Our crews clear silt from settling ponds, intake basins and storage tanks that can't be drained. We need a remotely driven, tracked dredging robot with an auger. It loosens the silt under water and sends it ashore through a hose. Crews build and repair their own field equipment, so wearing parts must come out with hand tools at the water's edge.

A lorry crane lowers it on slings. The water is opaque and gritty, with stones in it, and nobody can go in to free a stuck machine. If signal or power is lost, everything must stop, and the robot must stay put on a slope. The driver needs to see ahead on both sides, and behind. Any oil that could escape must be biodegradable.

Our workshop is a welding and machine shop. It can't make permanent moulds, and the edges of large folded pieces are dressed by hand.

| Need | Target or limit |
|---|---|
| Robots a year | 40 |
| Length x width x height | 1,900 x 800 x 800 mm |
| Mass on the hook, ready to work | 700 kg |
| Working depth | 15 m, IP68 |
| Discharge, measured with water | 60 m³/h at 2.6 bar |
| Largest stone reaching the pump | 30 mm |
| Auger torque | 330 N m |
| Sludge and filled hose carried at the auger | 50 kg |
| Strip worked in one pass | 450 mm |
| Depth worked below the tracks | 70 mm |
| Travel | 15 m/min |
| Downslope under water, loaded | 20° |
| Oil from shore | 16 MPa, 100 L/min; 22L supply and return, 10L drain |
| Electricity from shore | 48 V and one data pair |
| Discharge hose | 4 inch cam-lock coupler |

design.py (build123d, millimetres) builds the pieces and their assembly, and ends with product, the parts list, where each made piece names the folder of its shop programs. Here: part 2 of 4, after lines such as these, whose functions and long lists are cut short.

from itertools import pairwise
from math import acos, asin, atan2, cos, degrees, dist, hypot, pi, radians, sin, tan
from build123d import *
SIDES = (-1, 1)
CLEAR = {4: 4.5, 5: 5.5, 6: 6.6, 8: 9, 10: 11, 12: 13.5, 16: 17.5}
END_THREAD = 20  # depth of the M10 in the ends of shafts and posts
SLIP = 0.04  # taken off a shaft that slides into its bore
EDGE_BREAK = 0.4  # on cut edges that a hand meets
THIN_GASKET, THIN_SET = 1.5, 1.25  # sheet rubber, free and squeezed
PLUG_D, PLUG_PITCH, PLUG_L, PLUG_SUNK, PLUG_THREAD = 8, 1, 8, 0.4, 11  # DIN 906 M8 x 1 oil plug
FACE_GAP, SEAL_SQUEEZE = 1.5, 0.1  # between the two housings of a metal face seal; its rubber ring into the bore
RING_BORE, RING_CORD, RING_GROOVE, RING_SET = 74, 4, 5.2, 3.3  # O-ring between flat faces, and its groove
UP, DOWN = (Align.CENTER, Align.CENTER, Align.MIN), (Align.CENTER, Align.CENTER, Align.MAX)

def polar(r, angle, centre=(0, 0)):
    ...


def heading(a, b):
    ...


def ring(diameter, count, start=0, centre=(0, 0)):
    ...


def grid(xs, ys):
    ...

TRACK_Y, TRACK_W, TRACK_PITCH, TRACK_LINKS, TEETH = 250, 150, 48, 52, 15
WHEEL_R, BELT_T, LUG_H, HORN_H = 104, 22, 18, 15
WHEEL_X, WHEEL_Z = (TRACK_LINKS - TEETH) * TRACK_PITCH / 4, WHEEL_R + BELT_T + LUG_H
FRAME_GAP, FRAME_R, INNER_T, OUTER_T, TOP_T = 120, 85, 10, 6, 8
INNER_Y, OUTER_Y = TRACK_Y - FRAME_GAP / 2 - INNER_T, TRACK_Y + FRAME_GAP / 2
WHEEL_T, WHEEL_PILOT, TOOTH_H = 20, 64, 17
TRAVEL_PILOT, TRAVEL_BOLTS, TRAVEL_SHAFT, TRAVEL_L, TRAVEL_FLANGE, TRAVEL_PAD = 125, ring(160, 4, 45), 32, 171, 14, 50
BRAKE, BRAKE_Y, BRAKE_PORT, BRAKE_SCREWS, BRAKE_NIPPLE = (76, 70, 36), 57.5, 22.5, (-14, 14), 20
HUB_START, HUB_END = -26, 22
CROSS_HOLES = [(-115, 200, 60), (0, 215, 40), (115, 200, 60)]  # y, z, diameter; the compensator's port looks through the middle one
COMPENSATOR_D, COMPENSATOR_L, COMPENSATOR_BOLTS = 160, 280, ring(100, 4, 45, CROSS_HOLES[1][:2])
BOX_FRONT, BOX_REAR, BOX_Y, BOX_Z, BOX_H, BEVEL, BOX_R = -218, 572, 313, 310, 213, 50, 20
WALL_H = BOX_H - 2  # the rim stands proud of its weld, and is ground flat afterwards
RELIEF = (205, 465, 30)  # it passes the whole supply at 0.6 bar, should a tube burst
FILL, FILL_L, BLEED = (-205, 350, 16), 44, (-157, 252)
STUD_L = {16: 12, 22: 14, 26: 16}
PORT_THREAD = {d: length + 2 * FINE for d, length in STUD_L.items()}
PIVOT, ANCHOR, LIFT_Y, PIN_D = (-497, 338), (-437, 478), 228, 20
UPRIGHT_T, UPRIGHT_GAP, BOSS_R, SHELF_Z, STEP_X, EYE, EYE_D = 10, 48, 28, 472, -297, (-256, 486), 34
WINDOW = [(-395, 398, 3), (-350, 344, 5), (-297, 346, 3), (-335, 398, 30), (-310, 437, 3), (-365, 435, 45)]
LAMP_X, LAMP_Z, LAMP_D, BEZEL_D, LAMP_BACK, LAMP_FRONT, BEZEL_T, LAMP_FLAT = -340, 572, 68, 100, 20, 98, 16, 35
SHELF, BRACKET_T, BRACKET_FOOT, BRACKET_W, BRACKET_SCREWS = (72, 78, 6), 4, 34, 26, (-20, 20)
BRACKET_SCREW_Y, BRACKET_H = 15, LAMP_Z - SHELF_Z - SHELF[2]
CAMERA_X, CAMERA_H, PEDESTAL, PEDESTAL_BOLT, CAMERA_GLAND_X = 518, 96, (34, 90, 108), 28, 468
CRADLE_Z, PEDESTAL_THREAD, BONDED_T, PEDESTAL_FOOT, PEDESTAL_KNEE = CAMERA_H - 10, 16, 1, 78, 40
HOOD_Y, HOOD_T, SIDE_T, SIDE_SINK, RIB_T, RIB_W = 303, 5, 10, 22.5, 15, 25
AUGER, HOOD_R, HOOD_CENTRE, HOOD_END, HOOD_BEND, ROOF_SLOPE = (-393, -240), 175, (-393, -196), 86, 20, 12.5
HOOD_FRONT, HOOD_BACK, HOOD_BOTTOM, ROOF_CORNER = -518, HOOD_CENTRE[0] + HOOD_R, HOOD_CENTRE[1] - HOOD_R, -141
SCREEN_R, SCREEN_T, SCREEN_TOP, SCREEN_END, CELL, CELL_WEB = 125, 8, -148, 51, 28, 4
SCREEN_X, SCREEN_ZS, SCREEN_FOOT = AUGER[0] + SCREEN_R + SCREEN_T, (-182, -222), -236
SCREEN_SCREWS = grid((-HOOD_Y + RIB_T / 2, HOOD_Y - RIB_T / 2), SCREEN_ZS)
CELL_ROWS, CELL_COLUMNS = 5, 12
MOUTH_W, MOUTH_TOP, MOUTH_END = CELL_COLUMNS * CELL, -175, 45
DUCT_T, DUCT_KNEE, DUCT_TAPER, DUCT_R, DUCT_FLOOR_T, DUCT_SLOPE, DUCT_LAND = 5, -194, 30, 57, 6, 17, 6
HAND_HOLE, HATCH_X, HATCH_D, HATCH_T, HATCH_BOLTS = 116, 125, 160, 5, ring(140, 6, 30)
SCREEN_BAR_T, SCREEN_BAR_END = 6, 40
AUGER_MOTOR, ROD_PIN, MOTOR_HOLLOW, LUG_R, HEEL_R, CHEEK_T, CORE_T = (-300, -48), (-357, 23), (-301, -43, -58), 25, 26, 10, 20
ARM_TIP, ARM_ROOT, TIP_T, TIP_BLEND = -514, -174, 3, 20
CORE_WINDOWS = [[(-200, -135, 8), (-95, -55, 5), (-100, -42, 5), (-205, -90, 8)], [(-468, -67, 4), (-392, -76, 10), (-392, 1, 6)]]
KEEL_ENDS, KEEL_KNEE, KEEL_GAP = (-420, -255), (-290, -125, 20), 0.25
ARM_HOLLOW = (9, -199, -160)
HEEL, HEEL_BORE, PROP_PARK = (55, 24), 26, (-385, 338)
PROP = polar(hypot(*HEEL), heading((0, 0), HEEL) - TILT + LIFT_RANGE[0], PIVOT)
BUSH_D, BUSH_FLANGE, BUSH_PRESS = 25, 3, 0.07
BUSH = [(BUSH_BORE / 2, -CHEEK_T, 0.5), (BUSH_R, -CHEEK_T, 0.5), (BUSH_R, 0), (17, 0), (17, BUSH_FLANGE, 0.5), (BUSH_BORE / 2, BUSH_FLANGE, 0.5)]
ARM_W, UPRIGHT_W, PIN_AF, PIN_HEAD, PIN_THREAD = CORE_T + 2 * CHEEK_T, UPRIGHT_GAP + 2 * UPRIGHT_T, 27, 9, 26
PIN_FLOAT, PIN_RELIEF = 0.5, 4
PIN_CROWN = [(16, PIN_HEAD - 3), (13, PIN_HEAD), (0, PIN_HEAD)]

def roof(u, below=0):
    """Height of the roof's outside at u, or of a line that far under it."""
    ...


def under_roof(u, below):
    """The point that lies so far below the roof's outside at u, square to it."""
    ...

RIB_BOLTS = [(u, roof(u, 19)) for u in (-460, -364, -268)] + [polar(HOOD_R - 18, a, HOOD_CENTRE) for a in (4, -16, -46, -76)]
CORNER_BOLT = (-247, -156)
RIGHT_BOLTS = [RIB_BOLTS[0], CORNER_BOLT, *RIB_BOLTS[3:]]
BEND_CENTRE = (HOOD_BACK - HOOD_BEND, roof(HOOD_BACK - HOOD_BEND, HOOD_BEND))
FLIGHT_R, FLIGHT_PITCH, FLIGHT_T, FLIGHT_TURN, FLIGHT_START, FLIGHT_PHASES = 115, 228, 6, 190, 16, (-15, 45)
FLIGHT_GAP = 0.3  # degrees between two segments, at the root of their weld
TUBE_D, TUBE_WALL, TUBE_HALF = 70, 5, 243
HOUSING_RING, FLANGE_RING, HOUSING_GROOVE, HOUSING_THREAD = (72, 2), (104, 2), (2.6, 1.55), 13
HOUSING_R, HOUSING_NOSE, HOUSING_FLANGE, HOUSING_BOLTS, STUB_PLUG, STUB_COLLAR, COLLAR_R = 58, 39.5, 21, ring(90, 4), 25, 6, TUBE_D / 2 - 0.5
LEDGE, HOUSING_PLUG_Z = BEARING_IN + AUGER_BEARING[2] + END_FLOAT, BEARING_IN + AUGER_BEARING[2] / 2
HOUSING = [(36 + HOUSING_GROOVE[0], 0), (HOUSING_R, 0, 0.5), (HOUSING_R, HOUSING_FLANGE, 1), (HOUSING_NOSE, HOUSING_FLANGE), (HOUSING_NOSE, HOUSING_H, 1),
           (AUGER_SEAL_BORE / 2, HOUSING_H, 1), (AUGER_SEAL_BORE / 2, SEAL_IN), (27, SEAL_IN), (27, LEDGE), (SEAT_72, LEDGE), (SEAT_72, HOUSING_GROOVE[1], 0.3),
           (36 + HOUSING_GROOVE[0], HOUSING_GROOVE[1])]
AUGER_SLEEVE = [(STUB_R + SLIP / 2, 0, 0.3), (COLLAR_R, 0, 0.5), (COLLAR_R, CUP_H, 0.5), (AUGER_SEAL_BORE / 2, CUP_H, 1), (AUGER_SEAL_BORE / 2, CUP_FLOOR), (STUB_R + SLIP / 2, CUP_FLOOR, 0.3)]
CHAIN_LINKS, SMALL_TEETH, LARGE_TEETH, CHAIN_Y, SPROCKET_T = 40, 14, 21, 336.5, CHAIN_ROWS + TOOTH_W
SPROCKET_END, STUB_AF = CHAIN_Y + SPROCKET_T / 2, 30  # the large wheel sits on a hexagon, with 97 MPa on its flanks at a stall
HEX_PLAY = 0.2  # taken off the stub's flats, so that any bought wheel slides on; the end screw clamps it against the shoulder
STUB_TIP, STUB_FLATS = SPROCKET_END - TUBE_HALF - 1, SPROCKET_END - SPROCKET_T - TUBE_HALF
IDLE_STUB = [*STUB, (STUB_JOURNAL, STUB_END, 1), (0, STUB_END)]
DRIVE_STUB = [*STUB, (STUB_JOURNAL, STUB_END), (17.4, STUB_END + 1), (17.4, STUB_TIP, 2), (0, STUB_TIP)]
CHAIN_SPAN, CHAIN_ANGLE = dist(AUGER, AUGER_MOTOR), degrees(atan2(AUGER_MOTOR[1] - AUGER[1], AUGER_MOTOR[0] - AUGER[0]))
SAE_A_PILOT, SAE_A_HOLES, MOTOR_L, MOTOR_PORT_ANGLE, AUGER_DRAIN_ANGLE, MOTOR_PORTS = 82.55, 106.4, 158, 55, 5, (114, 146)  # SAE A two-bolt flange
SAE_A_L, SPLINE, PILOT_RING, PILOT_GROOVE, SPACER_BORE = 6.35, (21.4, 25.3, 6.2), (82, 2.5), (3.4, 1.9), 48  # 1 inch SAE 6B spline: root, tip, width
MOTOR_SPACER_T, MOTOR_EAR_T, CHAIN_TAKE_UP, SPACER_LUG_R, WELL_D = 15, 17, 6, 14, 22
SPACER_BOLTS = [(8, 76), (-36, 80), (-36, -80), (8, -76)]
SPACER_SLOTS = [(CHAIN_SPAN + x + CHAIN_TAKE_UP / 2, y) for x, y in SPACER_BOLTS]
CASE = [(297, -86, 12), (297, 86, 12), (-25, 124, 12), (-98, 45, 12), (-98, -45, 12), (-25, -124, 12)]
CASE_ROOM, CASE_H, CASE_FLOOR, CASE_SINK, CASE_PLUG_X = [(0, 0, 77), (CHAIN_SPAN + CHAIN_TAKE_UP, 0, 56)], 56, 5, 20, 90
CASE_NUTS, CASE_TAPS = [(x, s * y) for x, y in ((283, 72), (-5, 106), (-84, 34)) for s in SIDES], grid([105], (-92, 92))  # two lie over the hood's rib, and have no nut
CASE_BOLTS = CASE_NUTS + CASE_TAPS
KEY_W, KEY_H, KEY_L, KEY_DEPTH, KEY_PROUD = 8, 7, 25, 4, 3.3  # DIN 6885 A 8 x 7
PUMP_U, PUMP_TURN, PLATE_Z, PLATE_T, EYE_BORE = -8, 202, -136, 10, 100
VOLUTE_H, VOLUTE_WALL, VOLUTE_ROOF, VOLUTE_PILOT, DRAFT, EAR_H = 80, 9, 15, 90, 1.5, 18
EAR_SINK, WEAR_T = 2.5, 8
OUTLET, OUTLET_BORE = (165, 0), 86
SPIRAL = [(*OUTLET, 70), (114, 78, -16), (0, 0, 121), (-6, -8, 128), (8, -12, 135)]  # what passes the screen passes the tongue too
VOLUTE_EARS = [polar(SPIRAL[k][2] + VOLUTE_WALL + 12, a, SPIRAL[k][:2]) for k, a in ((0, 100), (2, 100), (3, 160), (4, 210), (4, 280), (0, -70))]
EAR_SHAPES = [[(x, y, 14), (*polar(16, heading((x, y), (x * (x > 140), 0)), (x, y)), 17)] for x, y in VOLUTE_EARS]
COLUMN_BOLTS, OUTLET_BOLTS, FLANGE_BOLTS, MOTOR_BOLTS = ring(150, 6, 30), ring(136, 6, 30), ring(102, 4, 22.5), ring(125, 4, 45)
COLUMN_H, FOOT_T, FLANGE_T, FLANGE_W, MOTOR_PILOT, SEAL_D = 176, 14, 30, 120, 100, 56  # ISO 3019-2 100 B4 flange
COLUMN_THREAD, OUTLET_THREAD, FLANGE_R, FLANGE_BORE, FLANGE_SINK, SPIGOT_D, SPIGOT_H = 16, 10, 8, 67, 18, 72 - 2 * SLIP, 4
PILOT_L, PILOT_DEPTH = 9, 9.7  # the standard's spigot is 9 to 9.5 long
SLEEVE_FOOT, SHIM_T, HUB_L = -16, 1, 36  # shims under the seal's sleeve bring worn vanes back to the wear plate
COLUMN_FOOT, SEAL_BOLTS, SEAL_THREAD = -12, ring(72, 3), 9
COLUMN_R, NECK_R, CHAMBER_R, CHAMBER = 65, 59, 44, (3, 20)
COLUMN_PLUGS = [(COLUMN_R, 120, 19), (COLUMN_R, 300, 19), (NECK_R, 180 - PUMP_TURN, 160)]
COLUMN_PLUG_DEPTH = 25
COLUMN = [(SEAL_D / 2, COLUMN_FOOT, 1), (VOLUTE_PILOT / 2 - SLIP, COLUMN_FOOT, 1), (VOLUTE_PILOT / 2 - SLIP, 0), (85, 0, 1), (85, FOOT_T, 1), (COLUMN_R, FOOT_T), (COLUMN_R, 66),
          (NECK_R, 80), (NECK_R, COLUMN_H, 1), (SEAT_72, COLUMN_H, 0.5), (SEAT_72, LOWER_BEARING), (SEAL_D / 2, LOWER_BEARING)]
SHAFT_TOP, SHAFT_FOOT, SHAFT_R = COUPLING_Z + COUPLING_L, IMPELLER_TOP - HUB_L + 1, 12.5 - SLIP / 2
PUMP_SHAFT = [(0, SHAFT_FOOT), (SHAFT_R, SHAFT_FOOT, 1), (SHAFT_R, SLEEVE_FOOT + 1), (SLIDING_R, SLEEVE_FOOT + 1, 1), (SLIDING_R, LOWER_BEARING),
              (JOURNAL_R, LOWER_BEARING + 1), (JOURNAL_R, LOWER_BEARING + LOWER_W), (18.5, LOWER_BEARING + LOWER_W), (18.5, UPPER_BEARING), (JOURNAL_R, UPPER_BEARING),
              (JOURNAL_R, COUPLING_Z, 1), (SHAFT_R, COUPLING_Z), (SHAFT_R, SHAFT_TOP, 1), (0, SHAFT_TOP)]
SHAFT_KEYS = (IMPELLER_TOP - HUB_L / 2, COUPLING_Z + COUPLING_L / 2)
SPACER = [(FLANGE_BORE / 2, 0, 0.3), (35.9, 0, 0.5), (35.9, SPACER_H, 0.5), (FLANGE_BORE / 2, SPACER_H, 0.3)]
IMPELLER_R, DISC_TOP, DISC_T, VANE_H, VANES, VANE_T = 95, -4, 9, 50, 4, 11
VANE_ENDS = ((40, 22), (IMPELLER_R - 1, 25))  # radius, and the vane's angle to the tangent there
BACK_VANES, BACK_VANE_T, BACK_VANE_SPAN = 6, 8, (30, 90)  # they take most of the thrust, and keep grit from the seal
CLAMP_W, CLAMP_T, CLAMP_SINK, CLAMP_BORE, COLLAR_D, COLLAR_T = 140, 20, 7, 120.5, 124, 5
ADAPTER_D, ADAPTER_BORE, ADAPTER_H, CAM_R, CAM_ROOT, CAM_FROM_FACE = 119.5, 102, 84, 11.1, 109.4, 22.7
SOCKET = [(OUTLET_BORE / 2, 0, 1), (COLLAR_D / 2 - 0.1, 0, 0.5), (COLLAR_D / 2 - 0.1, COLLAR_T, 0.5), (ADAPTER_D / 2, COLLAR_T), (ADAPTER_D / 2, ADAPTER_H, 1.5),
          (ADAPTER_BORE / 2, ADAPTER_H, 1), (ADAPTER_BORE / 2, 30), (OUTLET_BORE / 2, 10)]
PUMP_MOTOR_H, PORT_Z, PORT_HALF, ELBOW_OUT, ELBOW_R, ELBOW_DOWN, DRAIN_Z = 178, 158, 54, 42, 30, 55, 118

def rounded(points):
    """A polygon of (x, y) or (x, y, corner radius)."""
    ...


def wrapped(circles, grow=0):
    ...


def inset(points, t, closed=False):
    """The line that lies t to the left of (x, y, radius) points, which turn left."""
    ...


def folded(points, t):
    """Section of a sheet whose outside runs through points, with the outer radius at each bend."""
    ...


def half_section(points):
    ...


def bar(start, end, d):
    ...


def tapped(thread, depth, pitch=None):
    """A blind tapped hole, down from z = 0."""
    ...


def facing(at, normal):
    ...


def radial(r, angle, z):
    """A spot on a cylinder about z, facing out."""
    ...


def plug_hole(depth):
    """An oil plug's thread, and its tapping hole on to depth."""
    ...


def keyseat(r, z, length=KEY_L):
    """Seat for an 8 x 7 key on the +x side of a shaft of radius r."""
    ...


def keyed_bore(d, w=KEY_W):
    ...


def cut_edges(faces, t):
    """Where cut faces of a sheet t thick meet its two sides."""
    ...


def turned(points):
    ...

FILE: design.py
def make_upright():
    top, waist = BOX_Z + WALL_H, (-503, 412, -46)
    with BuildPart() as piece:
        with BuildSketch():
            add(wrapped([(BOX_FRONT, BOX_Z, 0), (BOX_FRONT, top, 0), (STEP_X + 32, top - 32, 32), (STEP_X - 6, SHELF_Z + 6, -6),
                         (ANCHOR[0] + 42, SHELF_Z + 14, -14), (*ANCHOR, BOSS_R), waist, (*PIVOT, BOSS_R)]))
            add(rounded(WINDOW), mode=Mode.SUBTRACT)
        extrude(amount=UPRIGHT_T)
        with Locations(EYE):
            Hole(EYE_D / 2)
        chamfer(piece.edges().filter_by(Plane.XY), EDGE_BREAK)
        with Locations(PIVOT, ANCHOR, PROP, PROP_PARK):
            Hole(PIN_D / 2)
    return piece.part


SHELF_SCREWS = grid(BRACKET_SCREWS, (-BRACKET_SCREW_Y, BRACKET_SCREW_Y))


def make_lamp_shelf():
    with BuildPart() as piece:
        with BuildSketch():
            RectangleRounded(*SHELF[:2], 4)
        extrude(amount=SHELF[2])
        with Locations(*SHELF_SCREWS):
            Hole(3)
    return piece.part


BRACKET = [(LAMP_FLAT + BRACKET_T - BRACKET_FOOT, 0), (LAMP_FLAT + BRACKET_T, 0, 2 * BRACKET_T), (LAMP_FLAT + BRACKET_T, BRACKET_H + BRACKET_W / 2)]


def make_lamp_bracket():
    half, neck, top = 31, BRACKET_W / 2, BRACKET_H + BRACKET_W / 2
    with BuildPart() as piece:
        extrude(folded(BRACKET, BRACKET_T), amount=half, both=True)
        with BuildSketch(Plane.ZY):
            add(rounded([(-half, -1), (half, -1), (half, 19), (neck, 19, 4), (neck, top, neck), (-neck, top, neck), (-neck, 19, 4), (-half, 19)]))
            with Locations((0, BRACKET_H)):
                Circle(CLEAR[6] / 2, mode=Mode.SUBTRACT)
            with Locations((0, 52)):
                SlotOverall(56, 7, rotation=90, mode=Mode.SUBTRACT)
        extrude(amount=50, both=True, mode=Mode.INTERSECT)
        with Locations(*[facing((BRACKET_SCREW_Y, 0, z), (0, -1, 0)) for z in BRACKET_SCREWS]):
            Hole(CLEAR[6] / 2, BRACKET_T)
    return piece.part


def pedestal_outline():
    half, top, low = PEDESTAL[1] / 2, PEDESTAL[2], CRADLE_Z - LAMP_FLAT
    side = [(PEDESTAL_FOOT / 2, 0), (half, PEDESTAL_KNEE, 100), (half, top, 4), (LAMP_FLAT, top), (LAMP_FLAT, low, LAMP_FLAT)]
    return rounded(side + [(-y, *rest) for y, *rest in side[::-1]])


def make_pedestal():
    half = PEDESTAL[1] / 2
    with BuildPart() as piece:
        extrude(pedestal_outline(), amount=PEDESTAL[0] / 2, both=True)
        add(bar((-half, CAMERA_H, 0), (half, CAMERA_H, 0), CLEAR[6]), mode=Mode.SUBTRACT)
        with Locations(*[facing((s * PEDESTAL_BOLT, 0, 0), (0, -1, 0)) for s in SIDES]):
            add(tapped(8, PEDESTAL_THREAD), mode=Mode.SUBTRACT)
    return piece.part


# ======== Head

def pin_section(grip):
    """Centre hole, thread and shank of a pivot pin, up to its head."""
    shoulder, r = -grip - PIN_FLOAT, PIN_D / 2 - SLIP / 2
    end, relief = shoulder - PIN_THREAD, shoulder - PIN_RELIEF
    return [(0, end + 4), (2.3, end), (8, end, 1.5), (8, relief), (6.5, relief), (6.5, shoulder), (r, shoulder, 0.5), (r, 0)]


def pivot_pin(grip):
    with BuildPart() as piece:
        with BuildSketch():
            RegularPolygon(PIN_AF / 2, 6, major_radius=False)
        extrude(amount=PIN_HEAD)
        revolve(half_section([(0, 0), (16, 0), *PIN_CROWN]), Axis.Z, mode=Mode.INTERSECT)
        revolve(half_section([*pin_section(grip), (0, 0)]), Axis.Z)
    return piece.part


def make_long_pin():
    return pivot_pin(UPRIGHT_W)


def make_short_pin():
    return pivot_pin(ARM_W)


def make_bush():
    return turned(BUSH)


KEEL_PROUD = (roof(AUGER[0]) - AUGER[1]) * cos(radians(ROOF_SLOPE)) - SCREEN_R
KEEL = [(*under_roof(KEEL_ENDS[0], 0), 0), (*under_roof(KEEL_ENDS[0], KEEL_PROUD), 0), (*AUGER, -SCREEN_R), KEEL_KNEE,
        (*under_roof(KEEL_ENDS[1], KEEL_PROUD), 0), (*under_roof(KEEL_ENDS[1], 0), 0)]
ARM = [(ARM_TIP, roof(ARM_TIP), 0), *KEEL, (*BEND_CENTRE, -HOOD_BEND), (HOOD_BACK, ARM_ROOT, 0), ARM_HOLLOW, (*HEEL, HEEL_R), MOTOR_HOLLOW,
       (*ROD_PIN, LUG_R), (*under_roof(ARM_TIP + 2, -TIP_T - TIP_BLEND), -TIP_BLEND), (*under_roof(ARM_TIP, -TIP_T), 0)]


def make_arm_cheek():
    with BuildPart() as piece:
        extrude(wrapped(ARM), amount=CHEEK_T)
        chamfer(piece.edges().filter_by(Plane.XY), EDGE_BREAK)
        Hole(BUSH_D / 2)
        with Locations(HEEL):
            Hole(HEEL_BORE / 2)
        with Locations(ROD_PIN):
            Hole(PIN_D / 2)
    return piece.part


def make_arm_core():
    with BuildPart() as piece:
        with BuildSketch():
            add(wrapped(ARM))
            with Locations(Pos(*polar(26, 235, ROD_PIN)) * Rot(0, 0, 55)):
                Rectangle(70, 90, align=(Align.MIN, Align.CENTER), mode=Mode.SUBTRACT)
            add([rounded(window) for window in CORE_WINDOWS], mode=Mode.SUBTRACT)
            Circle(BUSH_D / 2 + 1, mode=Mode.SUBTRACT)  # packed with grease for the bushes
            with Locations(HEEL):
                Circle(HEEL_BORE / 2, mode=Mode.SUBTRACT)
        extrude(amount=CORE_T)
    return piece.part


HOOD_KNEE = (HOOD_BACK, HOOD_CENTRE[1] - HOOD_R * tan(radians(HOOD_END / 2)), HOOD_R)
HOOD = [polar(HOOD_R, -HOOD_END, HOOD_CENTRE), HOOD_KNEE, (HOOD_BACK, ROOF_CORNER, HOOD_BEND), (HOOD_FRONT, roof(HOOD_FRONT))]


def folded_hood():
    mouth = [(SCREEN_X, MOUTH_TOP), polar(HOOD_R - 30, -MOUTH_END, HOOD_CENTRE), polar(HOOD_R + 60, -MOUTH_END, HOOD_CENTRE), (HOOD_BACK + 20, MOUTH_TOP)]
    front, rear = KEEL_ENDS[0] - KEEL_GAP, KEEL_ENDS[1] + KEEL_GAP
    slot = [under_roof(front, -1), under_roof(front, 2 * HOOD_T), under_roof(rear, 2 * HOOD_T), under_roof(rear, -1)]
    with BuildPart() as piece:
        extrude(folded(HOOD, HOOD_T), amount=HOOD_Y, both=True)
        extrude(rounded(mouth), amount=MOUTH_W / 2, both=True, mode=Mode.SUBTRACT)
        for s in SIDES:
            extrude(Pos(0, 0, s * LIFT_Y) * rounded(slot), amount=ARM_W / 2 + KEEL_GAP, both=True, mode=Mode.SUBTRACT)
    return piece.part


def make_hood():
    with BuildPart() as piece:
        add(folded_hood())
        lips = [piece.faces().sort_by_distance((*inset(HOOD, HOOD_T / 2)[end], 0))[0] for end in (0, -1)]
        chamfer(cut_edges(lips, HOOD_T), EDGE_BREAK)
    return piece.part


def make_hood_rib():
    r, tip, deep = HOOD_R - HOOD_T - RIB_W, HOOD_FRONT + 30, HOOD_T + RIB_W + 3
    seat = -degrees(acos((SCREEN_X - HOOD_CENTRE[0]) / r))
    knee = (*polar(r / cos(radians((HOOD_END + seat) / 2)), (seat - HOOD_END) / 2, HOOD_CENTRE), r)
    with BuildPart() as piece:
        extrude(rounded([*inset(HOOD, HOOD_T)[:3], (tip, roof(tip, HOOD_T)), (tip, roof(tip, deep), 5), (SCREEN_X, roof(SCREEN_X, deep)),
                         polar(r, seat, HOOD_CENTRE), knee, polar(r, -HOOD_END, HOOD_CENTRE)]), amount=RIB_T)
        with Locations(*RIB_BOLTS, CORNER_BOLT):
            Hole(5)
        with Locations(*[facing((SCREEN_X, z, RIB_T / 2), (-1, 0, 0)) for z in SCREEN_ZS]):
            add(tapped(6, 10), mode=Mode.SUBTRACT)
    return piece.part


def screen_line(r, end, top):
    """From end degrees below the auger's axis round it, then straight up."""
    return [polar(r, -end, AUGER), (AUGER[0] + r, AUGER[1] - r * tan(radians(end / 2)), r), (AUGER[0] + r, top)]


SCREEN = screen_line(SCREEN_R + SCREEN_T, SCREEN_END, SCREEN_TOP)
# As (way down the screen's middle from the auger's axis, place across)
CELLS = [(CELL * cos(radians(30)) * (j - CELL_ROWS // 2), CELL * (k + (j % 2 + 1 - CELL_COLUMNS) / 2)) for j in range(CELL_ROWS) for k in range(CELL_COLUMNS - j % 2)]
CELL_CORNERS = ring((CELL - CELL_WEB) / cos(radians(30)), 6)


def screen_cell(down, across):
    """A cell is cut in the flat, so in the rolled part it widens toward the back."""
    middle = SCREEN_R + SCREEN_T / 2
    turn = Pos(*AUGER, across) * (Rot(0, 0, -degrees(down / middle)) if down > 0 else Pos(0, -down))
    outline = lambda r: turn * Wire.make_polygon([(r, middle * tan(u / middle) * r / middle if down > u else u, v) for u, v in CELL_CORNERS])
    return Solid.make_loft([outline(SCREEN_R - 2), outline(SCREEN_R + SCREEN_T + 1)], True)


def screen_blank():
    notch, inner = roof(SCREEN_X - SCREEN_T, HOOD_T + RIB_W + 5), HOOD_Y - RIB_T - 2
    with BuildPart() as piece:
        extrude(folded(SCREEN, SCREEN_T), amount=inner, both=True)
        with Locations((SCREEN_X, SCREEN_FOOT)):
            Box(SCREEN_T, notch - SCREEN_FOOT, 2 * HOOD_Y - 2, align=(Align.MAX, Align.MIN, Align.CENTER))
        with Locations(*[facing((SCREEN_X, z, y), (1, 0, 0)) for y, z in SCREEN_SCREWS]):
            Hole(CLEAR[6] / 2, SCREEN_T)
    return piece.part


def make_screen():
    with BuildPart() as piece:
        add(screen_blank())
        add([screen_cell(*at) for at in CELLS], mode=Mode.SUBTRACT)
    return piece.part


def make_screen_bar():
    with BuildPart() as piece:
        with BuildSketch():
            add(folded(screen_line(HOOD_R + SCREEN_T, SCREEN_BAR_END, 0), HOOD_R - SCREEN_R))
            add(rounded(inset(HOOD, HOOD_T)), mode=Mode.INTERSECT)
        extrude(amount=SCREEN_BAR_T)
    return piece.part


SIDE_PLATE = [(HOOD_FRONT, roof(HOOD_FRONT), 2), (HOOD_FRONT + 14, HOOD_BOTTOM, 112), (HOOD_BACK, HOOD_BOTTOM, HOOD_R), (HOOD_BACK, ROOF_CORNER, HOOD_BEND)]
AUGER_BOLTS = [(AUGER[0] + x, AUGER[1] + y) for x, y in HOUSING_BOLTS]
ON_CASE = Pos(*AUGER) * Rot(0, 0, CHAIN_ANGLE)
on_case = lambda points: [polar(hypot(x, y), CHAIN_ANGLE + heading((0, 0), (x, y)), AUGER) for x, y in points]


def take_up_slots(width):
    return [wrapped([(x + s * CHAIN_TAKE_UP / 2, y, width / 2) for s in SIDES]) for x, y in SPACER_SLOTS]


def make_left_side_plate():
    with BuildPart() as piece:
        extrude(rounded(SIDE_PLATE), amount=SIDE_T)
        with Locations(*RIB_BOLTS, *AUGER_BOLTS):
            Hole(CLEAR[10] / 2)
    return piece.part


def make_right_side_plate():
    """It rises behind the chain case to carry the auger motor; its outside is z = 0."""
    with BuildPart() as piece:
        with BuildSketch():
            add(rounded(SIDE_PLATE))
            add(ON_CASE * rounded(CASE))
            add([ON_CASE * slot for slot in take_up_slots(CLEAR[10])], mode=Mode.SUBTRACT)
        extrude(amount=SIDE_T)
        with Locations(*[facing((x, y, 0), (0, 0, -1)) for x, y in RIGHT_BOLTS + AUGER_BOLTS]):
            CounterSinkHole(CLEAR[10] / 2, SIDE_SINK / 2, counter_sink_angle=90)
        for places, d in ((on_case(CASE_TAPS), 8), (on_case(CASE_NUTS), CLEAR[8]), ([AUGER, AUGER_MOTOR], SPACER_BORE)):
            with Locations(*places):
                Hole(d / 2)
    return piece.part


MOTOR_EARS = ring(SAE_A_HOLES, 2, 90)
MOTOR_SPACER = [(0, 0, 50), *[(x, y, SPACER_LUG_R) for x, y in SPACER_BOLTS]]
CASE_FLANK = heading(CASE[1], CASE[2]) - 90
CASE_PLUG = facing((*polar(CASE_PLUG_X, CASE_FLANK - 90, CASE[2]), CASE_H / 2), (*polar(1, CASE_FLANK), 0))
HOUSING_PLUG, CASE_PLUG_DEPTH = radial(HOUSING_R, 135, HOUSING_PLUG_Z), 48


def make_motor_spacer():  # the motor's face is z = 0
    with BuildPart() as piece:
        extrude(wrapped(MOTOR_SPACER), amount=MOTOR_SPACER_T)
        with Locations(facing((0, 0, 0), (0, 0, -1))):
            CounterBoreHole(SPACER_BORE / 2, SAE_A_PILOT / 2 + SLIP, SAE_A_L + 0.5)
            Hole(SAE_A_PILOT / 2 + PILOT_GROOVE[0], PILOT_GROOVE[1])
        add(tube(RING_BORE, RING_BORE + 2 * RING_GROOVE, RING_SET, MOTOR_SPACER_T - RING_SET), mode=Mode.SUBTRACT)
        with Locations(*SPACER_BOLTS):
            Hole(5)
        with Locations(*MOTOR_EARS):
            Hole(6)
    return piece.part


def make_chain_case():
    """Its rim is z = 0. The chain runs in oil up to the plug, shut in by the gasket, the O-rings and the auger's face seal."""
    with BuildPart() as piece:
        extrude(rounded(CASE), amount=CASE_H)
        extrude(wrapped(CASE_ROOM), amount=CASE_H - CASE_FLOOR, mode=Mode.SUBTRACT)
        extrude(take_up_slots(WELL_D), amount=CASE_H, mode=Mode.SUBTRACT)
        with Locations(*[(x, y, CASE_H) for x, y in CASE_BOLTS]):
            CounterBoreHole(CLEAR[8] / 2, 7.5, CASE_SINK)
        with Locations(CASE_PLUG):
            add(plug_hole(CASE_PLUG_DEPTH), mode=Mode.SUBTRACT)
    return piece.part


def make_case_gasket():
    with BuildPart() as piece:
        extrude(rounded(CASE), amount=THIN_GASKET)
        extrude([wrapped(CASE_ROOM), *take_up_slots(WELL_D)], amount=THIN_GASKET, mode=Mode.SUBTRACT)
        with Locations(*CASE_BOLTS):
            Hole(CLEAR[8] / 2)
    return piece.part


def make_bearing_housing():
    with BuildPart() as piece:
        revolve(half_section(HOUSING), Axis.Z)
        with Locations(*[facing((x, y, 0), (0, 0, -1)) for x, y in HOUSING_BOLTS]):
            add(tapped(10, HOUSING_THREAD), mode=Mode.SUBTRACT)
        add(tube(FLANGE_RING[0], FLANGE_RING[0] + 2 * HOUSING_GROOVE[0], HOUSING_GROOVE[1]), mode=Mode.SUBTRACT)
        with Locations(HOUSING_PLUG):
            add(plug_hole(HOUSING_R / 2), mode=Mode.SUBTRACT)
    return piece.part


def make_auger_tube():
    with BuildPart() as piece:
        Cylinder(TUBE_D / 2, 2 * TUBE_HALF)
        Hole(TUBE_D / 2 - TUBE_WALL)
    return piece.part


def make_auger_sleeve():
    return turned(AUGER_SLEEVE)


def make_idle_stub():
    return turned(IDLE_STUB)


def make_drive_stub():
    with BuildPart() as piece:
        revolve(half_section(DRIVE_STUB), Axis.Z)
        with BuildSketch(Plane.XY.offset(STUB_FLATS)):
            Circle(TUBE_D / 2)
            RegularPolygon((STUB_AF - HEX_PLAY) / 2, 6, major_radius=False, mode=Mode.SUBTRACT)
        extrude(amount=SPROCKET_T, mode=Mode.SUBTRACT)
        with Locations((0, 0, STUB_TIP)):
            add(tapped(10, END_THREAD), mode=Mode.SUBTRACT)
    return piece.part


def helicoid(hand, inner, outer, start=0, end=FLIGHT_TURN, lift=0):
    """The flight's middle surface between two radii and two angles, or the one that lies lift above it."""
    rise = FLIGHT_PITCH / (2 * pi)

    def point(r, a):
        n = Vector(rise * sin(a), -hand * rise * cos(a), r).normalized()
        return Vector(r * cos(a), hand * r * sin(a), rise * a) + n * lift

    radii, angles = [inner + (outer - inner) * k / 8 for k in range(9)], [radians(start + (end - start) * k / 24) for k in range(25)]
    return Face.make_surface_from_array_of_points([[point(r, a) for r in radii] for a in angles], tol=0.002)


def flight(hand):
    with BuildPart() as piece:
        thicken(helicoid(hand, TUBE_D / 2 + 0.02, FLIGHT_R, -6, FLIGHT_TURN + 6), amount=FLIGHT_T / 2, both=True)
        extrude(rounded([(0, 0), *[polar(2 * FLIGHT_R, hand * (FLIGHT_TURN - FLIGHT_GAP) * k / 4) for k in range(5)]]), amount=FLIGHT_PITCH, both=True, mode=Mode.INTERSECT)
    return piece.part


def make_right_hand_flight():
    return flight(1)


def make_left_hand_flight():
    return flight(-1)


ON_PUMP = Pos(PUMP_U, 0) * Rot(0, 0, PUMP_TURN)
DECK_FRONT = HOOD_BACK - (PLATE_Z - ROOF_CORNER) / tan(radians(ROOF_SLOPE))
DECK_SCREWS = [polar(hypot(x, y), PUMP_TURN + heading((0, 0), (x, y)), (PUMP_U, 0)) for x, y in VOLUTE_EARS]


def make_pump_deck():
    half = MOUTH_W / 2 + DUCT_T + DUCT_LAND
    front = [(DECK_FRONT, half, 5), (DUCT_KNEE, half, 20), (-155, 160, 20)]
    with BuildPart() as piece:
        extrude(rounded([*[(x, -y, r) for x, y, r in front], (84, -140, 30), (168, 15, 30), (92, 152, 30), *front[::-1]]), amount=PLATE_T)
        chamfer(piece.edges().filter_by(Plane.XY), EDGE_BREAK)
        with Locations((PUMP_U, 0)):
            Hole(EYE_BORE / 2)
        with Locations(*DECK_SCREWS):
            Hole(5)
    return piece.part


DUCT_TOE = polar(HOOD_R, -MOUTH_END - 7, HOOD_CENTRE)
DUCT_FOOT = polar(DUCT_FLOOR_T, DUCT_SLOPE - 90, polar(HOOD_R, -MOUTH_END - 0.5, HOOD_CENTRE))  # the floor's front edge, on its underside
DUCT_HALF = MOUTH_W / 2 + DUCT_T
DUCT = [(DUCT_TOE[0], -DUCT_HALF), (DUCT_KNEE, -DUCT_HALF, 3 * DUCT_T), (DUCT_KNEE + DUCT_HALF / tan(radians(DUCT_TAPER)), 0, DUCT_R),
        (DUCT_KNEE, DUCT_HALF, 3 * DUCT_T), (DUCT_TOE[0], DUCT_HALF)]

def make_duct_floor():
    with BuildPart() as piece:
        extrude(rounded([(max(u - DUCT_FOOT[0], 0) / cos(radians(DUCT_SLOPE)), *rest) for u, *rest in inset(DUCT, DUCT_T)]), amount=DUCT_FLOOR_T)
        chamfer(piece.faces().sort_by(Axis.Z)[0].edges(), EDGE_BREAK)
        with Locations((HATCH_X, 0)):
            Hole(HAND_HOLE / 2)
            with Locations(*HATCH_BOLTS):
                Hole(3)
    return piece.part


def folded_duct_wall():  # one strip, rolled round the pump's eye; its lower edge runs below the floor, and level through the bends
    lower_edge = lambda u: DUCT_FOOT[1] + (u - DUCT_FOOT[0]) * tan(radians(DUCT_SLOPE)) - DUCT_LAND
    knee = DUCT[1][2] * tan(radians(DUCT_TAPER / 2))
    flank = dist(DUCT[1][:2], DUCT[2][:2]) - knee - DUCT_R / tan(radians(DUCT_TAPER))
    low, high, far = lower_edge(DUCT_KNEE - knee), lower_edge(DUCT_KNEE + (knee + flank) * cos(radians(DUCT_TAPER))), 2 * DUCT_HALF
    side = [DUCT_TOE, (DUCT_KNEE - knee, low), (far, low), (far, PLATE_Z), (HOOD_BACK - 6, PLATE_Z), (HOOD_BACK - 6, -160), HOOD_CENTRE]
    with BuildPart() as piece:
        extrude(folded(DUCT, DUCT_T), amount=HOOD_BOTTOM)
        with BuildSketch(Plane.XZ):
            add(rounded(side))
            add(rounded(SIDE_PLATE), mode=Mode.SUBTRACT)
        extrude(amount=far, both=True, mode=Mode.INTERSECT)
        for s in SIDES:
            leg = Pos(DUCT_KNEE, s * DUCT_HALF) * Rot(0, 0, -s * DUCT_TAPER) * Pos(knee, 0) * Rot(90, 0, 0)
            extrude(leg * rounded([(0, low), (far, low), (far, high), (flank, high)]), amount=DUCT_R, both=True, mode=Mode.SUBTRACT)
    return piece.part


def make_duct_wall():  # its lower edge is broken along the straight runs, and outside the nose
    with BuildPart() as piece:
        add(folded_duct_wall())
        lower = ShapeList(cut_edges([face for face in piece.faces() if face.normal_at().Z < -0.9], DUCT_T))
        chamfer([*lower.filter_by(GeomType.LINE), lower.sort_by(Axis.X)[-1]], EDGE_BREAK)
    return piece.part


def hatch_disc(t):
    with BuildPart() as piece:
        Cylinder(HATCH_D / 2, t, align=UP)
        with Locations(*HATCH_BOLTS):
            Hole(CLEAR[6] / 2)
    return piece.part


def make_hatch():
    return hatch_disc(HATCH_T)


def make_hatch_gasket():
    with BuildPart() as piece:
        add(hatch_disc(THIN_GASKET))
        Hole(HAND_HOLE / 2)
    return piece.part


# ======== Pump

def drafted(circles, grow, height):
    """A body over circles that leans in as it rises."""
    return Solid.make_loft([wrapped(circles, grow).outer_wire(), (Pos(0, 0, height) * wrapped(circles, grow - abs(height) * tan(radians(DRAFT)))).outer_wire()], True)


def volute_body():
    with BuildPart() as piece:
        add(drafted(SPIRAL, VOLUTE_WALL, VOLUTE_H))
        fillet(piece.faces().sort_by(Axis.Z)[-1].edges(), 4)
        for ear in EAR_SHAPES:
            add(drafted(ear, 0, EAR_H))
    return piece.part


def volute_room():
    with BuildPart() as piece:
        add(drafted(SPIRAL, 0, VOLUTE_H - VOLUTE_ROOF))
        fillet(piece.faces().sort_by(Axis.Z)[-1].edges(), 3)
    return piece.part


OUTLET_SCREWS = [(OUTLET[0] + x, y) for x, y in OUTLET_BOLTS]


def make_volute():
    with BuildPart() as piece:
        add(volute_body())
        add(volute_room(), mode=Mode.SUBTRACT)
        for places, d in (([(0, 0)], VOLUTE_PILOT), ([OUTLET], OUTLET_BORE), (COLUMN_BOLTS, 8)):
            with Locations(*[(x, y, VOLUTE_H) for x, y in places]):
                Hole(d / 2, VOLUTE_ROOF + 1)
        with Locations(*[(x, y, VOLUTE_H) for x, y in OUTLET_SCREWS]):
            add(tapped(6, OUTLET_THREAD), mode=Mode.SUBTRACT)
        with Locations(*[(x, y, EAR_H) for x, y in VOLUTE_EARS]):
            CounterBoreHole(CLEAR[10] / 2, 9, EAR_SINK, EAR_H)
    return piece.part


def volute_plate(t, opening):
    with BuildPart() as piece:
        with BuildSketch():
            add([wrapped(SPIRAL, VOLUTE_WALL), *map(wrapped, EAR_SHAPES)])
            add(opening, mode=Mode.SUBTRACT)
        extrude(amount=t)
        with Locations(*VOLUTE_EARS):
            Hole(CLEAR[10] / 2)
    return piece.part


def make_volute_gasket():
    return volute_plate(THIN_GASKET, wrapped(SPIRAL))


def make_wear_plate():  # it comes out with the pump's six screws
    return volute_plate(WEAR_T, Face(Wire.make_circle(EYE_BORE / 2)))


def make_outlet_gasket():
    with BuildPart() as piece:
        Cylinder(COLLAR_D / 2 - 0.2, THIN_GASKET, align=UP)
        Hole(OUTLET_BORE / 2 + 1)
    return piece.part


def vane_line():
    """The one arc, swept back, that has the given angles at the eye and at the rim."""
    (inner, entry), (outer, leaving) = VANE_ENDS
    bend = (outer**2 - inner**2) / (outer * cos(radians(leaving)) - inner * cos(radians(entry))) / 2
    centre = polar(bend, entry - 180, (inner, 0))
    off = hypot(*centre)
    at = lambda r: polar(r, heading((0, 0), centre) + degrees(acos((r**2 + off**2 - bend**2) / (2 * r * off))))
    return Edge.make_three_point_arc(at(inner), at((inner + outer) / 2), at(outer))


def impeller_casting():
    lean, under, beyond = tan(radians(DRAFT)), DISC_TOP - DISC_T, IMPELLER_R + VANE_T
    foot = under - VANE_H
    with BuildPart() as piece:
        revolve(half_section([(0, 0), (0, -HUB_L), (23, -HUB_L), (24, under - 4), (28, under), (beyond, under), (beyond, DISC_TOP), (24, DISC_TOP), (23.5, 0)]), Axis.Z)
        for k in range(VANES):
            for z, t in ((under, VANE_T), (foot, VANE_T - 2 * VANE_H * lean)):
                with BuildSketch(Plane.XY.offset(z).rotated((0, 0, 360 * k / VANES))):
                    SlotArc(vane_line(), t)
            loft(ruled=True)
        fillet([e for e in piece.edges().filter_by_position(Axis.Z, under - 0.01, under + 0.01) if 30 < hypot((e @ 0.5).X, (e @ 0.5).Y) < beyond - 2], 2)
        rim = [(IMPELLER_R + (z - DISC_TOP) * lean, z) for z in (foot - 1, 1)]
        revolve(half_section([(0, foot - 1), *rim, (0, 1)]), Axis.Z, mode=Mode.INTERSECT)
        with BuildSketch(Plane.XY.offset(DISC_TOP)), PolarLocations(sum(BACK_VANE_SPAN) / 2, BACK_VANES):
            SlotOverall(BACK_VANE_SPAN[1] - BACK_VANE_SPAN[0], BACK_VANE_T)
        extrude(amount=-DISC_TOP, taper=2 * DRAFT)
        fillet([e for e in piece.edges().filter_by_position(Axis.Z, DISC_TOP - 0.01, DISC_TOP + 0.01) if hypot((e @ 0.5).X, (e @ 0.5).Y) < IMPELLER_R - 2], 2)
    return piece.part


def make_impeller():  # balanced to ISO 21940 G 6.3 by grinding its back
    with BuildPart() as piece:
        add(impeller_casting())
        extrude(keyed_bore(25), amount=-HUB_L, mode=Mode.SUBTRACT)
    return piece.part


def make_column():
    with BuildPart() as piece:
        revolve(half_section(COLUMN), Axis.Z)
        with Locations((0, 0, CHAMBER[0])):
            Cylinder(CHAMBER_R, CHAMBER[1] - CHAMBER[0], align=UP, mode=Mode.SUBTRACT)
        with Locations(*[radial(*at) for at in COLUMN_PLUGS]):
            add(plug_hole(COLUMN_PLUG_DEPTH), mode=Mode.SUBTRACT)
        with Locations(*[(x, y, FOOT_T) for x, y in COLUMN_BOLTS]):
            Hole(CLEAR[8] / 2, FOOT_T)
        with Locations(*[(x, y, COLUMN_H) for x, y in FLANGE_BOLTS]):
            add(tapped(8, COLUMN_THREAD), mode=Mode.SUBTRACT)
        with Locations(*[facing((x, y, COLUMN_FOOT), (0, 0, -1)) for x, y in SEAL_BOLTS]):
            add(tapped(4, SEAL_THREAD), mode=Mode.SUBTRACT)
    return piece.part


RING_ZS = (0, FLANGE_T - PILOT_L - RING_SET)  # where the room of each O-ring begins


def make_motor_flange():
    with BuildPart() as piece:
        with BuildSketch():
            RectangleRounded(FLANGE_W, FLANGE_W, FLANGE_R)
        extrude(amount=FLANGE_T)
        Cylinder(SPIGOT_D / 2, SPIGOT_H, align=DOWN)
        with Locations((0, 0, FLANGE_T)):
            CounterBoreHole(FLANGE_BORE / 2, MOTOR_PILOT / 2, PILOT_DEPTH)
            with Locations(*FLANGE_BOLTS):
                CounterBoreHole(CLEAR[8] / 2, 7, FLANGE_SINK)
            with Locations(*MOTOR_BOLTS):
                Hole(5)
        add([tube(RING_BORE, RING_BORE + 2 * RING_GROOVE, RING_SET, z) for z in RING_ZS], mode=Mode.SUBTRACT)
    return piece.part


def make_pump_shaft():
    with BuildPart() as piece:
        revolve(half_section(PUMP_SHAFT), Axis.Z)
        add([keyseat(12.5, z) for z in SHAFT_KEYS], mode=Mode.SUBTRACT)
        with Locations(facing((0, 0, SHAFT_FOOT), (0, 0, -1))):
            add(tapped(10, END_THREAD), mode=Mode.SUBTRACT)
    return piece.part


def make_bearing_spacer():
    return turned(SPACER)


def make_outlet_socket():
    with BuildPart() as piece:
        revolve(half_section(SOCKET), Axis.Z)
        with Locations((0, 0, ADAPTER_H - CAM_FROM_FACE)):
            Torus(CAM_ROOT / 2 + CAM_R, CAM_R, mode=Mode.SUBTRACT)
    return piece.part


def make_outlet_flange():
    with BuildPart() as piece:
        with BuildSketch():
            add(rounded([(*corner, 10) for corner in ring(CLAMP_W / cos(radians(30)), 6, 30)]))
        extrude(amount=CLAMP_T)
        with Locations(facing((0, 0, 0), (0, 0, -1))):
            CounterBoreHole(CLAMP_BORE / 2, COLLAR_D / 2, COLLAR_T + THIN_SET)
        with Locations(*[(x, y, CLAMP_T) for x, y in OUTLET_BOLTS]):
            CounterBoreHole(CLEAR[6] / 2, 5.5, CLAMP_SINK)
    return piece.part


# ======== Bought parts

SOCKET_HEAD = {4: (7, 3), 5: (8.5, 4), 6: (10, 5), 8: (13, 6), 10: (16, 8), 12: (18, 10)}  # head, key
NUT = {8: (13, 6.8), 12: (18, 10.8), 16: (24, 14.8), 22: (30, 0), 30: (41, 0)}  # across flats, height


def hexagon(af, z, height):
    return Solid.extrude(Pos(0, 0, z) * rounded(ring(af / cos(radians(30)), 6)), (0, 0, height))


def shank(d, length, top=0):
    return [(0, -length), (d / 2, -length, 0.6 if d > 5 else 0.3), (d / 2, top)]


def socket_screw(d, length):  # ISO 4762
    head, key = SOCKET_HEAD[d]
    with BuildPart() as piece:
        revolve(half_section([*shank(d, length), (head / 2, 0), (head / 2, d, d / 10), (0, d)]), Axis.Z)
        add(hexagon(key, 0.45 * d, d), mode=Mode.SUBTRACT)
    return piece.part


def sunk_screw(d, length):  # ISO 10642
    with BuildPart() as piece:
        revolve(half_section([*shank(d, length, -0.62 * d), (1.12 * d, 0), (0, 0)]), Axis.Z)
        add(hexagon(d / 2 + 1, -0.44 * d, d), mode=Mode.SUBTRACT)
    return piece.part


def round_screw(d, length, head, height):  # ISO 7380, ISO 7045
    with BuildPart() as piece:
        revolve(half_section([*shank(d, length), (head / 2, 0), (head / 2, 0.25 * height), (0.4 * head, 0.65 * height), (0.24 * head, height), (0, height)]), Axis.Z)
        add(hexagon(0.6 * d, 0.4 * height, d), mode=Mode.SUBTRACT)
    return piece.part


def set_screw(d, length):  # ISO 4026
    with BuildPart() as piece:
        revolve(half_section([(0, -length), (d / 2, -length, 1.2), (d / 2, 0, 0.6), (0, 0)]), Axis.Z)
        add(hexagon(d / 2, -d / 2, d), mode=Mode.SUBTRACT)
    return piece.part


def hex_bolt(d, length):  # ISO 4017
    with BuildPart() as piece:
        revolve(half_section([*shank(d, length), (0, 0)]), Axis.Z)
        add(hexagon(NUT[d][0], 0, 10))
    return piece.part


def nut(d, height=None, collar=0):
    af, height = NUT[d][0], height or NUT[d][1]
    with BuildPart() as piece:
        add(hexagon(af, 0, height))
        revolve(half_section([(0, 0), (0.6 * af, 0, 0.1 * af), (0.6 * af, height, 0.1 * af), (0, height)]), Axis.Z, mode=Mode.INTERSECT)
        if collar:
            with Locations((0, 0, height)):
                Cone(0.47 * af, 0.4 * af, collar, align=UP)
        Hole(d / 2)
    return piece.part


def tube(bore, d, height, start=0):
    return turned([(bore / 2, start), (d / 2, start), (d / 2, start + height), (bore / 2, start + height)])


def o_ring(bore, cord):
    with BuildPart() as piece:
        Torus((bore + cord) / 2, cord / 2)
    return piece.part


def face_seal(size, bore):
    """One of a metal face seal's two rings, with the rubber ring that presses it; it stands on z = 0, and its lapped face is on top."""
    inner, outer, height, seat = size[0] / 2, size[1] / 2, size[2] / 2, bore / 2 + SEAL_SQUEEZE
    return turned([(inner, 0), (seat, 0, 1.5), (seat, height - 4, 1.5), (outer - 2, height - 4), (outer - 2, height - 2.5), (outer, height - 2.5), (outer, height),
                   (outer - 2.5, height), (inner, height - 1)])


def make_oil_plug():
    with BuildPart() as piece:
        revolve(half_section([*shank(PLUG_D, PLUG_L), (0, 0)]), Axis.Z)
        add(hexagon(4, -4, 5), mode=Mode.SUBTRACT)
    return piece.part


def make_relief_valve():
    with BuildPart() as piece:
        revolve(half_section([*shank(RELIEF[2], RELIEF_L), (19, 0), (19, 36, 2), (0, 36)]), Axis.Z)
        add(hexagon(NUT[RELIEF[2]][0], 0, 10))
        add(bar((0, 0, -RELIEF_L), (0, 0, 8), 22), mode=Mode.SUBTRACT)
    return piece.part


def make_fill_coupling():
    """Bulkhead nipple of a quick coupling, whose poppet shuts when the hose comes off, under its dust cap."""
    d = FILL[2]
    with BuildPart() as piece:
        revolve(half_section([*shank(d, BULKHEAD_L, 12), (12, 12, 1), (12, FILL_L, 3), (0, FILL_L)]), Axis.Z)
        add(hexagon(22, 0, 10))
        add(bar((0, 0, -BULKHEAD_L), (0, 0, 10), d / 2), mode=Mode.SUBTRACT)
    return piece.part


def make_compensator():
    """It stands on z = 0, with its port below; a spring and the water press on its rolling diaphragm."""
    r, y, z = COMPENSATOR_D / 2, *CROSS_HOLES[1][:2]
    with BuildPart() as piece:
        revolve(half_section([(0, 0), (r, 0, 2), (r, 25), (r - 6, 25), (r - 6, COMPENSATOR_L - 20), (r, COMPENSATOR_L - 20), (r, COMPENSATOR_L, 2), (0, COMPENSATOR_L)]), Axis.Z)
        add(hexagon(19, -NIPPLE, NIPPLE))
        with Locations(*[facing((u - y, v - z, 0), (0, 0, -1)) for u, v in COMPENSATOR_BOLTS]):
            add(tapped(8, COLUMN_THREAD), mode=Mode.SUBTRACT)
    return piece.part


def gland(d):
    af, height = {12: (15, 21), 16: (19, 25)}[d]
    with BuildPart() as piece:
        revolve(half_section([(0, -8), (d / 2, -8), (d / 2, 5.5), (0.555 * af, 5.5), (0.555 * af, height, 2.5), (0, height)]), Axis.Z)
        add(hexagon(af, 0, 3.5))
        Hole(d / 4)
    return piece.part


def make_umbilical_socket():
    with BuildPart() as piece:
        revolve(half_section([(0, -8), (8, -8, 0.6), (8, 0), (9.5, 0), (9.5, 16), (8, 16), (8, 28, 1), (0, 28)]), Axis.Z)
        add(hexagon(22, 0, 8))
        with Locations(*[(x, y, 28) for x, y in ring(9, 6)]):
            Hole(1.2, 12)
    return piece.part


def make_mechanical_seal():
    """Stationary part of the cartridge; its flange lies under the column."""
    with BuildPart() as piece:
        revolve(half_section([(19.2, -3), (42, -3), (42, 0), (SEAL_D / 2 - SLIP, 0), (SEAL_D / 2 - SLIP, 36, 1), (19.2, 36)]), Axis.Z)
        with Locations(*[facing((x, y, -3), (0, 0, -1)) for x, y in SEAL_BOLTS]):
            CounterSinkHole(CLEAR[4] / 2, 4.5, counter_sink_angle=90)
        with Locations(facing((0, 0, sum(CHAMBER) / 2 - COLUMN_FOOT), (1, 0, 0))):  # the barrier oil's way to the faces
            Hole(4)
    return piece.part


def key_shape(r, z, w=KEY_W, length=KEY_L):
    return Solid.extrude(Plane.YZ.offset(r - KEY_DEPTH) * Pos(0, z) * wrapped([(0, s * (length - w) / 2, w / 2) for s in SIDES]), (KEY_H, 0, 0))


def parallel_key(length):
    with BuildPart() as piece:
        add(key_shape(KEY_DEPTH, 0, KEY_W, length))
    return piece.part


def union(thread, inside, tee=False):
    """ISO 8434-1 fitting with the hose's swivel nut: its shoulder is z = 0, and the thread goes inside deep."""
    af = thread + 5
    with BuildPart() as piece:
        revolve(half_section([(0, -inside), (thread / 2, -inside, 1), (thread / 2, NIPPLE), (0, NIPPLE)]), Axis.Z)
        add(hexagon(af, 0, 7))
        if tee:
            add([bar((0, -NIPPLE, TEE_Z), (0, NIPPLE, TEE_Z), thread - 1), *[Pos(0, 0, TEE_Z) * Rot(90 * s, 0, 0) * hexagon(af - 3, 11, 13) for s in SIDES]])
            add(bar((0, -NIPPLE, TEE_Z), (0, NIPPLE, TEE_Z), thread / 2), mode=Mode.SUBTRACT)
        else:
            add(hexagon(af - 2, 11, 14))
        add(bar((0, 0, -inside), (0, 0, 18 if tee else NIPPLE), thread / 2 + 0.5), mode=Mode.SUBTRACT)
    return piece.part


NIPPLE, TEE_Z, BULKHEAD_L, PORT_END, DRAIN_X, DRAIN_L = 27, 16, 28, 66, 62, 62
PORT_BOSS, TAIL_L, STUD_ELBOW, GUARD_L, GUARD_ON, GUARD_PITCH, RELIEF_L = 54, 44, (32, 40), 99, 12, 11, 18
DRAIN_TAIL = Pos(DRAIN_X, 0, DRAIN_Z) * Rot(118, 0, 0)


def make_stud_elbow():
    """Adjustable 22L elbow with its tube nut: out along z, then along x."""
    rise, reach = STUD_ELBOW
    with BuildPart() as piece:
        revolve(half_section([*shank(26, STUD_L[26], rise + 14), (0, rise + 14)]), Axis.Z)
        add([hexagon(32, 0, 8), bar((0, 0, rise), (reach, 0, rise), 25), Pos(0, 0, rise) * Rot(0, 90, 0) * hexagon(36, reach - 20, 20)])
        add([bar((0, 0, -STUD_L[26]), (0, 0, rise + 10), 18), bar((0, 0, rise), (reach, 0, rise), 17)], mode=Mode.SUBTRACT)
    return piece.part


def make_bulkhead_elbow():
    """ISO 8434-1 10L, with the hose's swivel nut: its shoulder is z = 0, and its mouth looks along x."""
    with BuildPart() as piece:
        revolve(half_section([*shank(16, BULKHEAD_L, TEE_Z + 9), (0, TEE_Z + 9)]), Axis.Z)
        add([hexagon(21, 0, 7), bar((0, 0, TEE_Z), (NIPPLE, 0, TEE_Z), 15), Pos(0, 0, TEE_Z) * Rot(0, 90, 0) * hexagon(19, NIPPLE - 14, 14)])
        add([bar((0, 0, -BULKHEAD_L), (0, 0, TEE_Z + 5), 8.5), bar((0, 0, TEE_Z), (NIPPLE, 0, TEE_Z), 8)], mode=Mode.SUBTRACT)
    return piece.part


def make_hose_tail():
    """Stud, swivel nut and crimped ferrule of a 10L hose."""
    with BuildPart() as piece:
        revolve(half_section([*shank(16, STUD_L[16], 20), (9.5, 20, 1), (9.5, TAIL_L, 1), (0, TAIL_L)]), Axis.Z)
        add([hexagon(21, 0, 6), hexagon(19, 8, 10)])
        Hole(4)
    return piece.part


def make_hose_guard():
    with BuildPart() as piece:
        with BuildLine() as path:
            Helix(GUARD_PITCH, GUARD_L - GUARD_PITCH, 12.5)
        with BuildSketch(Plane.XZ), Locations((12.5, 0)):
            Rectangle(2.04, GUARD_PITCH - 2, align=(Align.CENTER, Align.MIN))
        sweep(path=path.line, is_frenet=True)
    return piece.part


def make_plug():
    with BuildPart() as piece:
        revolve(half_section([*shank(16, STUD_L[16]), (10.5, 0), (10.5, 4, 0.5), (0, 4)]), Axis.Z)
        add(hexagon(8, -3, 8), mode=Mode.SUBTRACT)
    return piece.part


def make_elbow():
    """Swept hose tail: out along z, then along -x."""
    corner, end = ELBOW_OUT + ELBOW_R, ELBOW_R + ELBOW_DOWN
    with BuildPart() as piece:
        with BuildLine(Plane.XZ) as path:
            FilletPolyline((0, -STUD_L[22]), (0, corner), (-end, corner), radius=ELBOW_R)
        with BuildSketch(Plane.XY.offset(-STUD_L[22])):
            Circle(8)
        sweep(path=path.line)
        add([bar((0, 0, -STUD_L[22]), (0, 0, 28), 22), hexagon(27, 0, 9), hexagon(27, 14, 18), bar((-end, 0, corner), (38 - end, 0, corner), 23)])
    return piece.part


def make_track():
    pitch_r, outer = TRACK_PITCH * TEETH / (2 * pi), WHEEL_R + BELT_T
    half_turn, run = pi * pitch_r, 2 * WHEEL_X

    def station(k):
        """Where link k lies, with x out of the belt."""
        back, s = divmod(k * TRACK_PITCH, half_turn + run)
        return Rot(0, 0, 180 * back) * Pos(WHEEL_X - max(s - half_turn, 0), 0) * Rot(0, 0, degrees(min(s, half_turn) / pitch_r) - 90)

    def lug(s):
        bar_at = lambda x, w, a, b: Wire.make_polygon([(x, y + side * w / 2, s * z) for side in SIDES for y, z in [(-4, a), (4, 40), (-3, b)][::side]])
        return Solid.make_loft([bar_at(outer - 2, 30, 4, TRACK_W / 2 - 1), bar_at(outer + LUG_H, 11, 10, TRACK_W / 2 - 13)], True)

    horn = Solid.extrude(Pos(0, 0, -5.5) * rounded([(WHEEL_R + 2, -12), (WHEEL_R + 2, 12), (WHEEL_R - HORN_H, 5), (WHEEL_R - HORN_H, -5)]), (0, 0, 11))
    with BuildPart() as piece:
        with BuildSketch():
            SlotCenterToCenter(run, 2 * outer)
            SlotCenterToCenter(run, 2 * WHEEL_R, mode=Mode.SUBTRACT)
        extrude(amount=TRACK_W / 2, both=True)
        add([station(k + 0.5) * part for k in range(TRACK_LINKS) for part in (lug(SIDES[k % 2]), *[Pos(0, 0, s * 19.5) * horn for s in SIDES])])
        add([station(k) * Solid.make_box(TOOTH_H + 5, 25, 24, Plane((WHEEL_R - 3, -12.5, -12))) for k in range(TRACK_LINKS)], mode=Mode.SUBTRACT)
    return piece.part


TRAVEL_SHAFT_END = TRACK_Y - INNER_Y - INNER_T + HUB_END - 1


BRAKE_AT = BRAKE_Y - INNER_Y - INNER_T


def make_travel_motor():
    """Its flange's back is z = 0, and its port face looks along y."""
    with BuildPart() as piece:
        with BuildSketch():
            RectangleRounded(140, 140, 14)
        extrude(amount=TRAVEL_FLANGE)
        with Locations(*TRAVEL_BOLTS):
            Hole(CLEAR[12] / 2)
        revolve(half_section([(0, -95), (53, -95), (53, -10), (TRAVEL_PILOT / 2, -10, 1), (TRAVEL_PILOT / 2, TRAVEL_FLANGE), (40, TRAVEL_FLANGE), (40, 32, 2), (0, 32)]), Axis.Z)
        with BuildSketch(Plane.XY.offset(-TRAVEL_L)):
            RectangleRounded(2 * TRAVEL_PAD, 2 * TRAVEL_PAD, 25)
        extrude(amount=TRAVEL_L - 95)
        add(bar((0, 0, -32), (0, 0, 32), TRAVEL_SHAFT + 4.1), mode=Mode.SUBTRACT)
        with Locations(*[facing((x, TRAVEL_PAD, BRAKE_AT), (0, 1, 0)) for x in BRAKE_SCREWS]):
            add(tapped(10, END_THREAD), mode=Mode.SUBTRACT)
    return piece.part


def make_brake_valve():
    with BuildPart() as piece:
        Box(*BRAKE, align=UP)
        add([Pos(BRAKE[0] / 2, s * BRAKE_PORT, BRAKE[2] / 2) * Rot(0, 90, 0) * hexagon(19, 0, BRAKE_NIPPLE) for s in SIDES])
        add([Pos(-BRAKE[0] / 2, s * BRAKE_PORT, BRAKE[2] / 2) * Rot(0, -90, 0) * hexagon(22, 0, 16) for s in SIDES])
        with Locations(*grid(BRAKE_SCREWS, [0])):
            Hole(CLEAR[10] / 2)
    return piece.part


def motor_shaft(d, journal, shoulder, end, key_at, key_w, key_l, thread):
    """Output shaft with its fitted key; the journal runs in the motor's own bearings."""
    with BuildPart() as piece:
        revolve(half_section([(0, journal), (d / 2 + 2, journal), (d / 2 + 2, shoulder), (d / 2 - SLIP / 2, shoulder), (d / 2 - SLIP / 2, end, 1), (0, end)]), Axis.Z)
        add(key_shape(d / 2, key_at, key_w - SLIP, key_l))
        if thread:
            with Locations((0, 0, end)):
                add(tapped(10, END_THREAD), mode=Mode.SUBTRACT)
    return piece.part


MOTOR_FACE = HOOD_Y - MOTOR_SPACER_T
AUGER_SHAFT_END, AUGER_SHOULDER = SPROCKET_END - MOTOR_FACE - 1, SPROCKET_END - SPROCKET_T - MOTOR_FACE
AUGER_PORTS = [radial(PORT_BOSS, CHAIN_ANGLE - MOTOR_PORT_ANGLE, -z) for z in MOTOR_PORTS]


def spline(play=0):
    root, tip, width = (size - play for size in SPLINE)
    with BuildSketch() as section:
        with PolarLocations(0, 3, 0, 180):
            Rectangle(2 * tip, width)
        Circle(tip / 2, mode=Mode.INTERSECT)
        Circle(root / 2)
    return section.sketch


def make_auger_motor_shaft():
    with BuildPart() as piece:
        revolve(half_section([(0, -40), (14.5, -40), (14.5, AUGER_SHOULDER), (0, AUGER_SHOULDER)]), Axis.Z)
        extrude(Pos(0, 0, AUGER_SHOULDER) * spline(SLIP), amount=AUGER_SHAFT_END - AUGER_SHOULDER)
        with Locations((0, 0, AUGER_SHAFT_END)):
            add(tapped(10, END_THREAD), mode=Mode.SUBTRACT)
    return piece.part


def make_auger_motor():
    with BuildPart() as piece:
        revolve(half_section([(0, -MOTOR_L), (51, -MOTOR_L, 4), (51, -81), (43, -73), (43, -16), (SAE_A_PILOT / 2, -16), (SAE_A_PILOT / 2, SAE_A_L, 1), (0, SAE_A_L)]), Axis.Z)
        extrude(Rot(0, 0, 90) * wrapped([(SAE_A_HOLES / 2, 0, 13), (0, 0, 48), (-SAE_A_HOLES / 2, 0, 13), (0, 0, 48)]), amount=-MOTOR_EAR_T)
        add(bar((0, 0, -40.5), (0, 0, SAE_A_L), 29.1), mode=Mode.SUBTRACT)
        with Locations(*MOTOR_EARS):
            Hole(CLEAR[12] / 2)
        add([Pos(x, y) * hexagon(10, -MOTOR_L - 4, 4) for x, y in ring(78, 7)])
        add(Rot(0, 0, CHAIN_ANGLE - AUGER_DRAIN_ANGLE) * Pos(0, 0, 12 - MOTOR_L) * Rot(0, 90, 0) * hexagon(15, 40, PORT_END - 40))
        with Locations(*AUGER_PORTS):
            Cylinder(12, 8, align=DOWN)
            Hole(8, PORT_THREAD[16])
    return piece.part
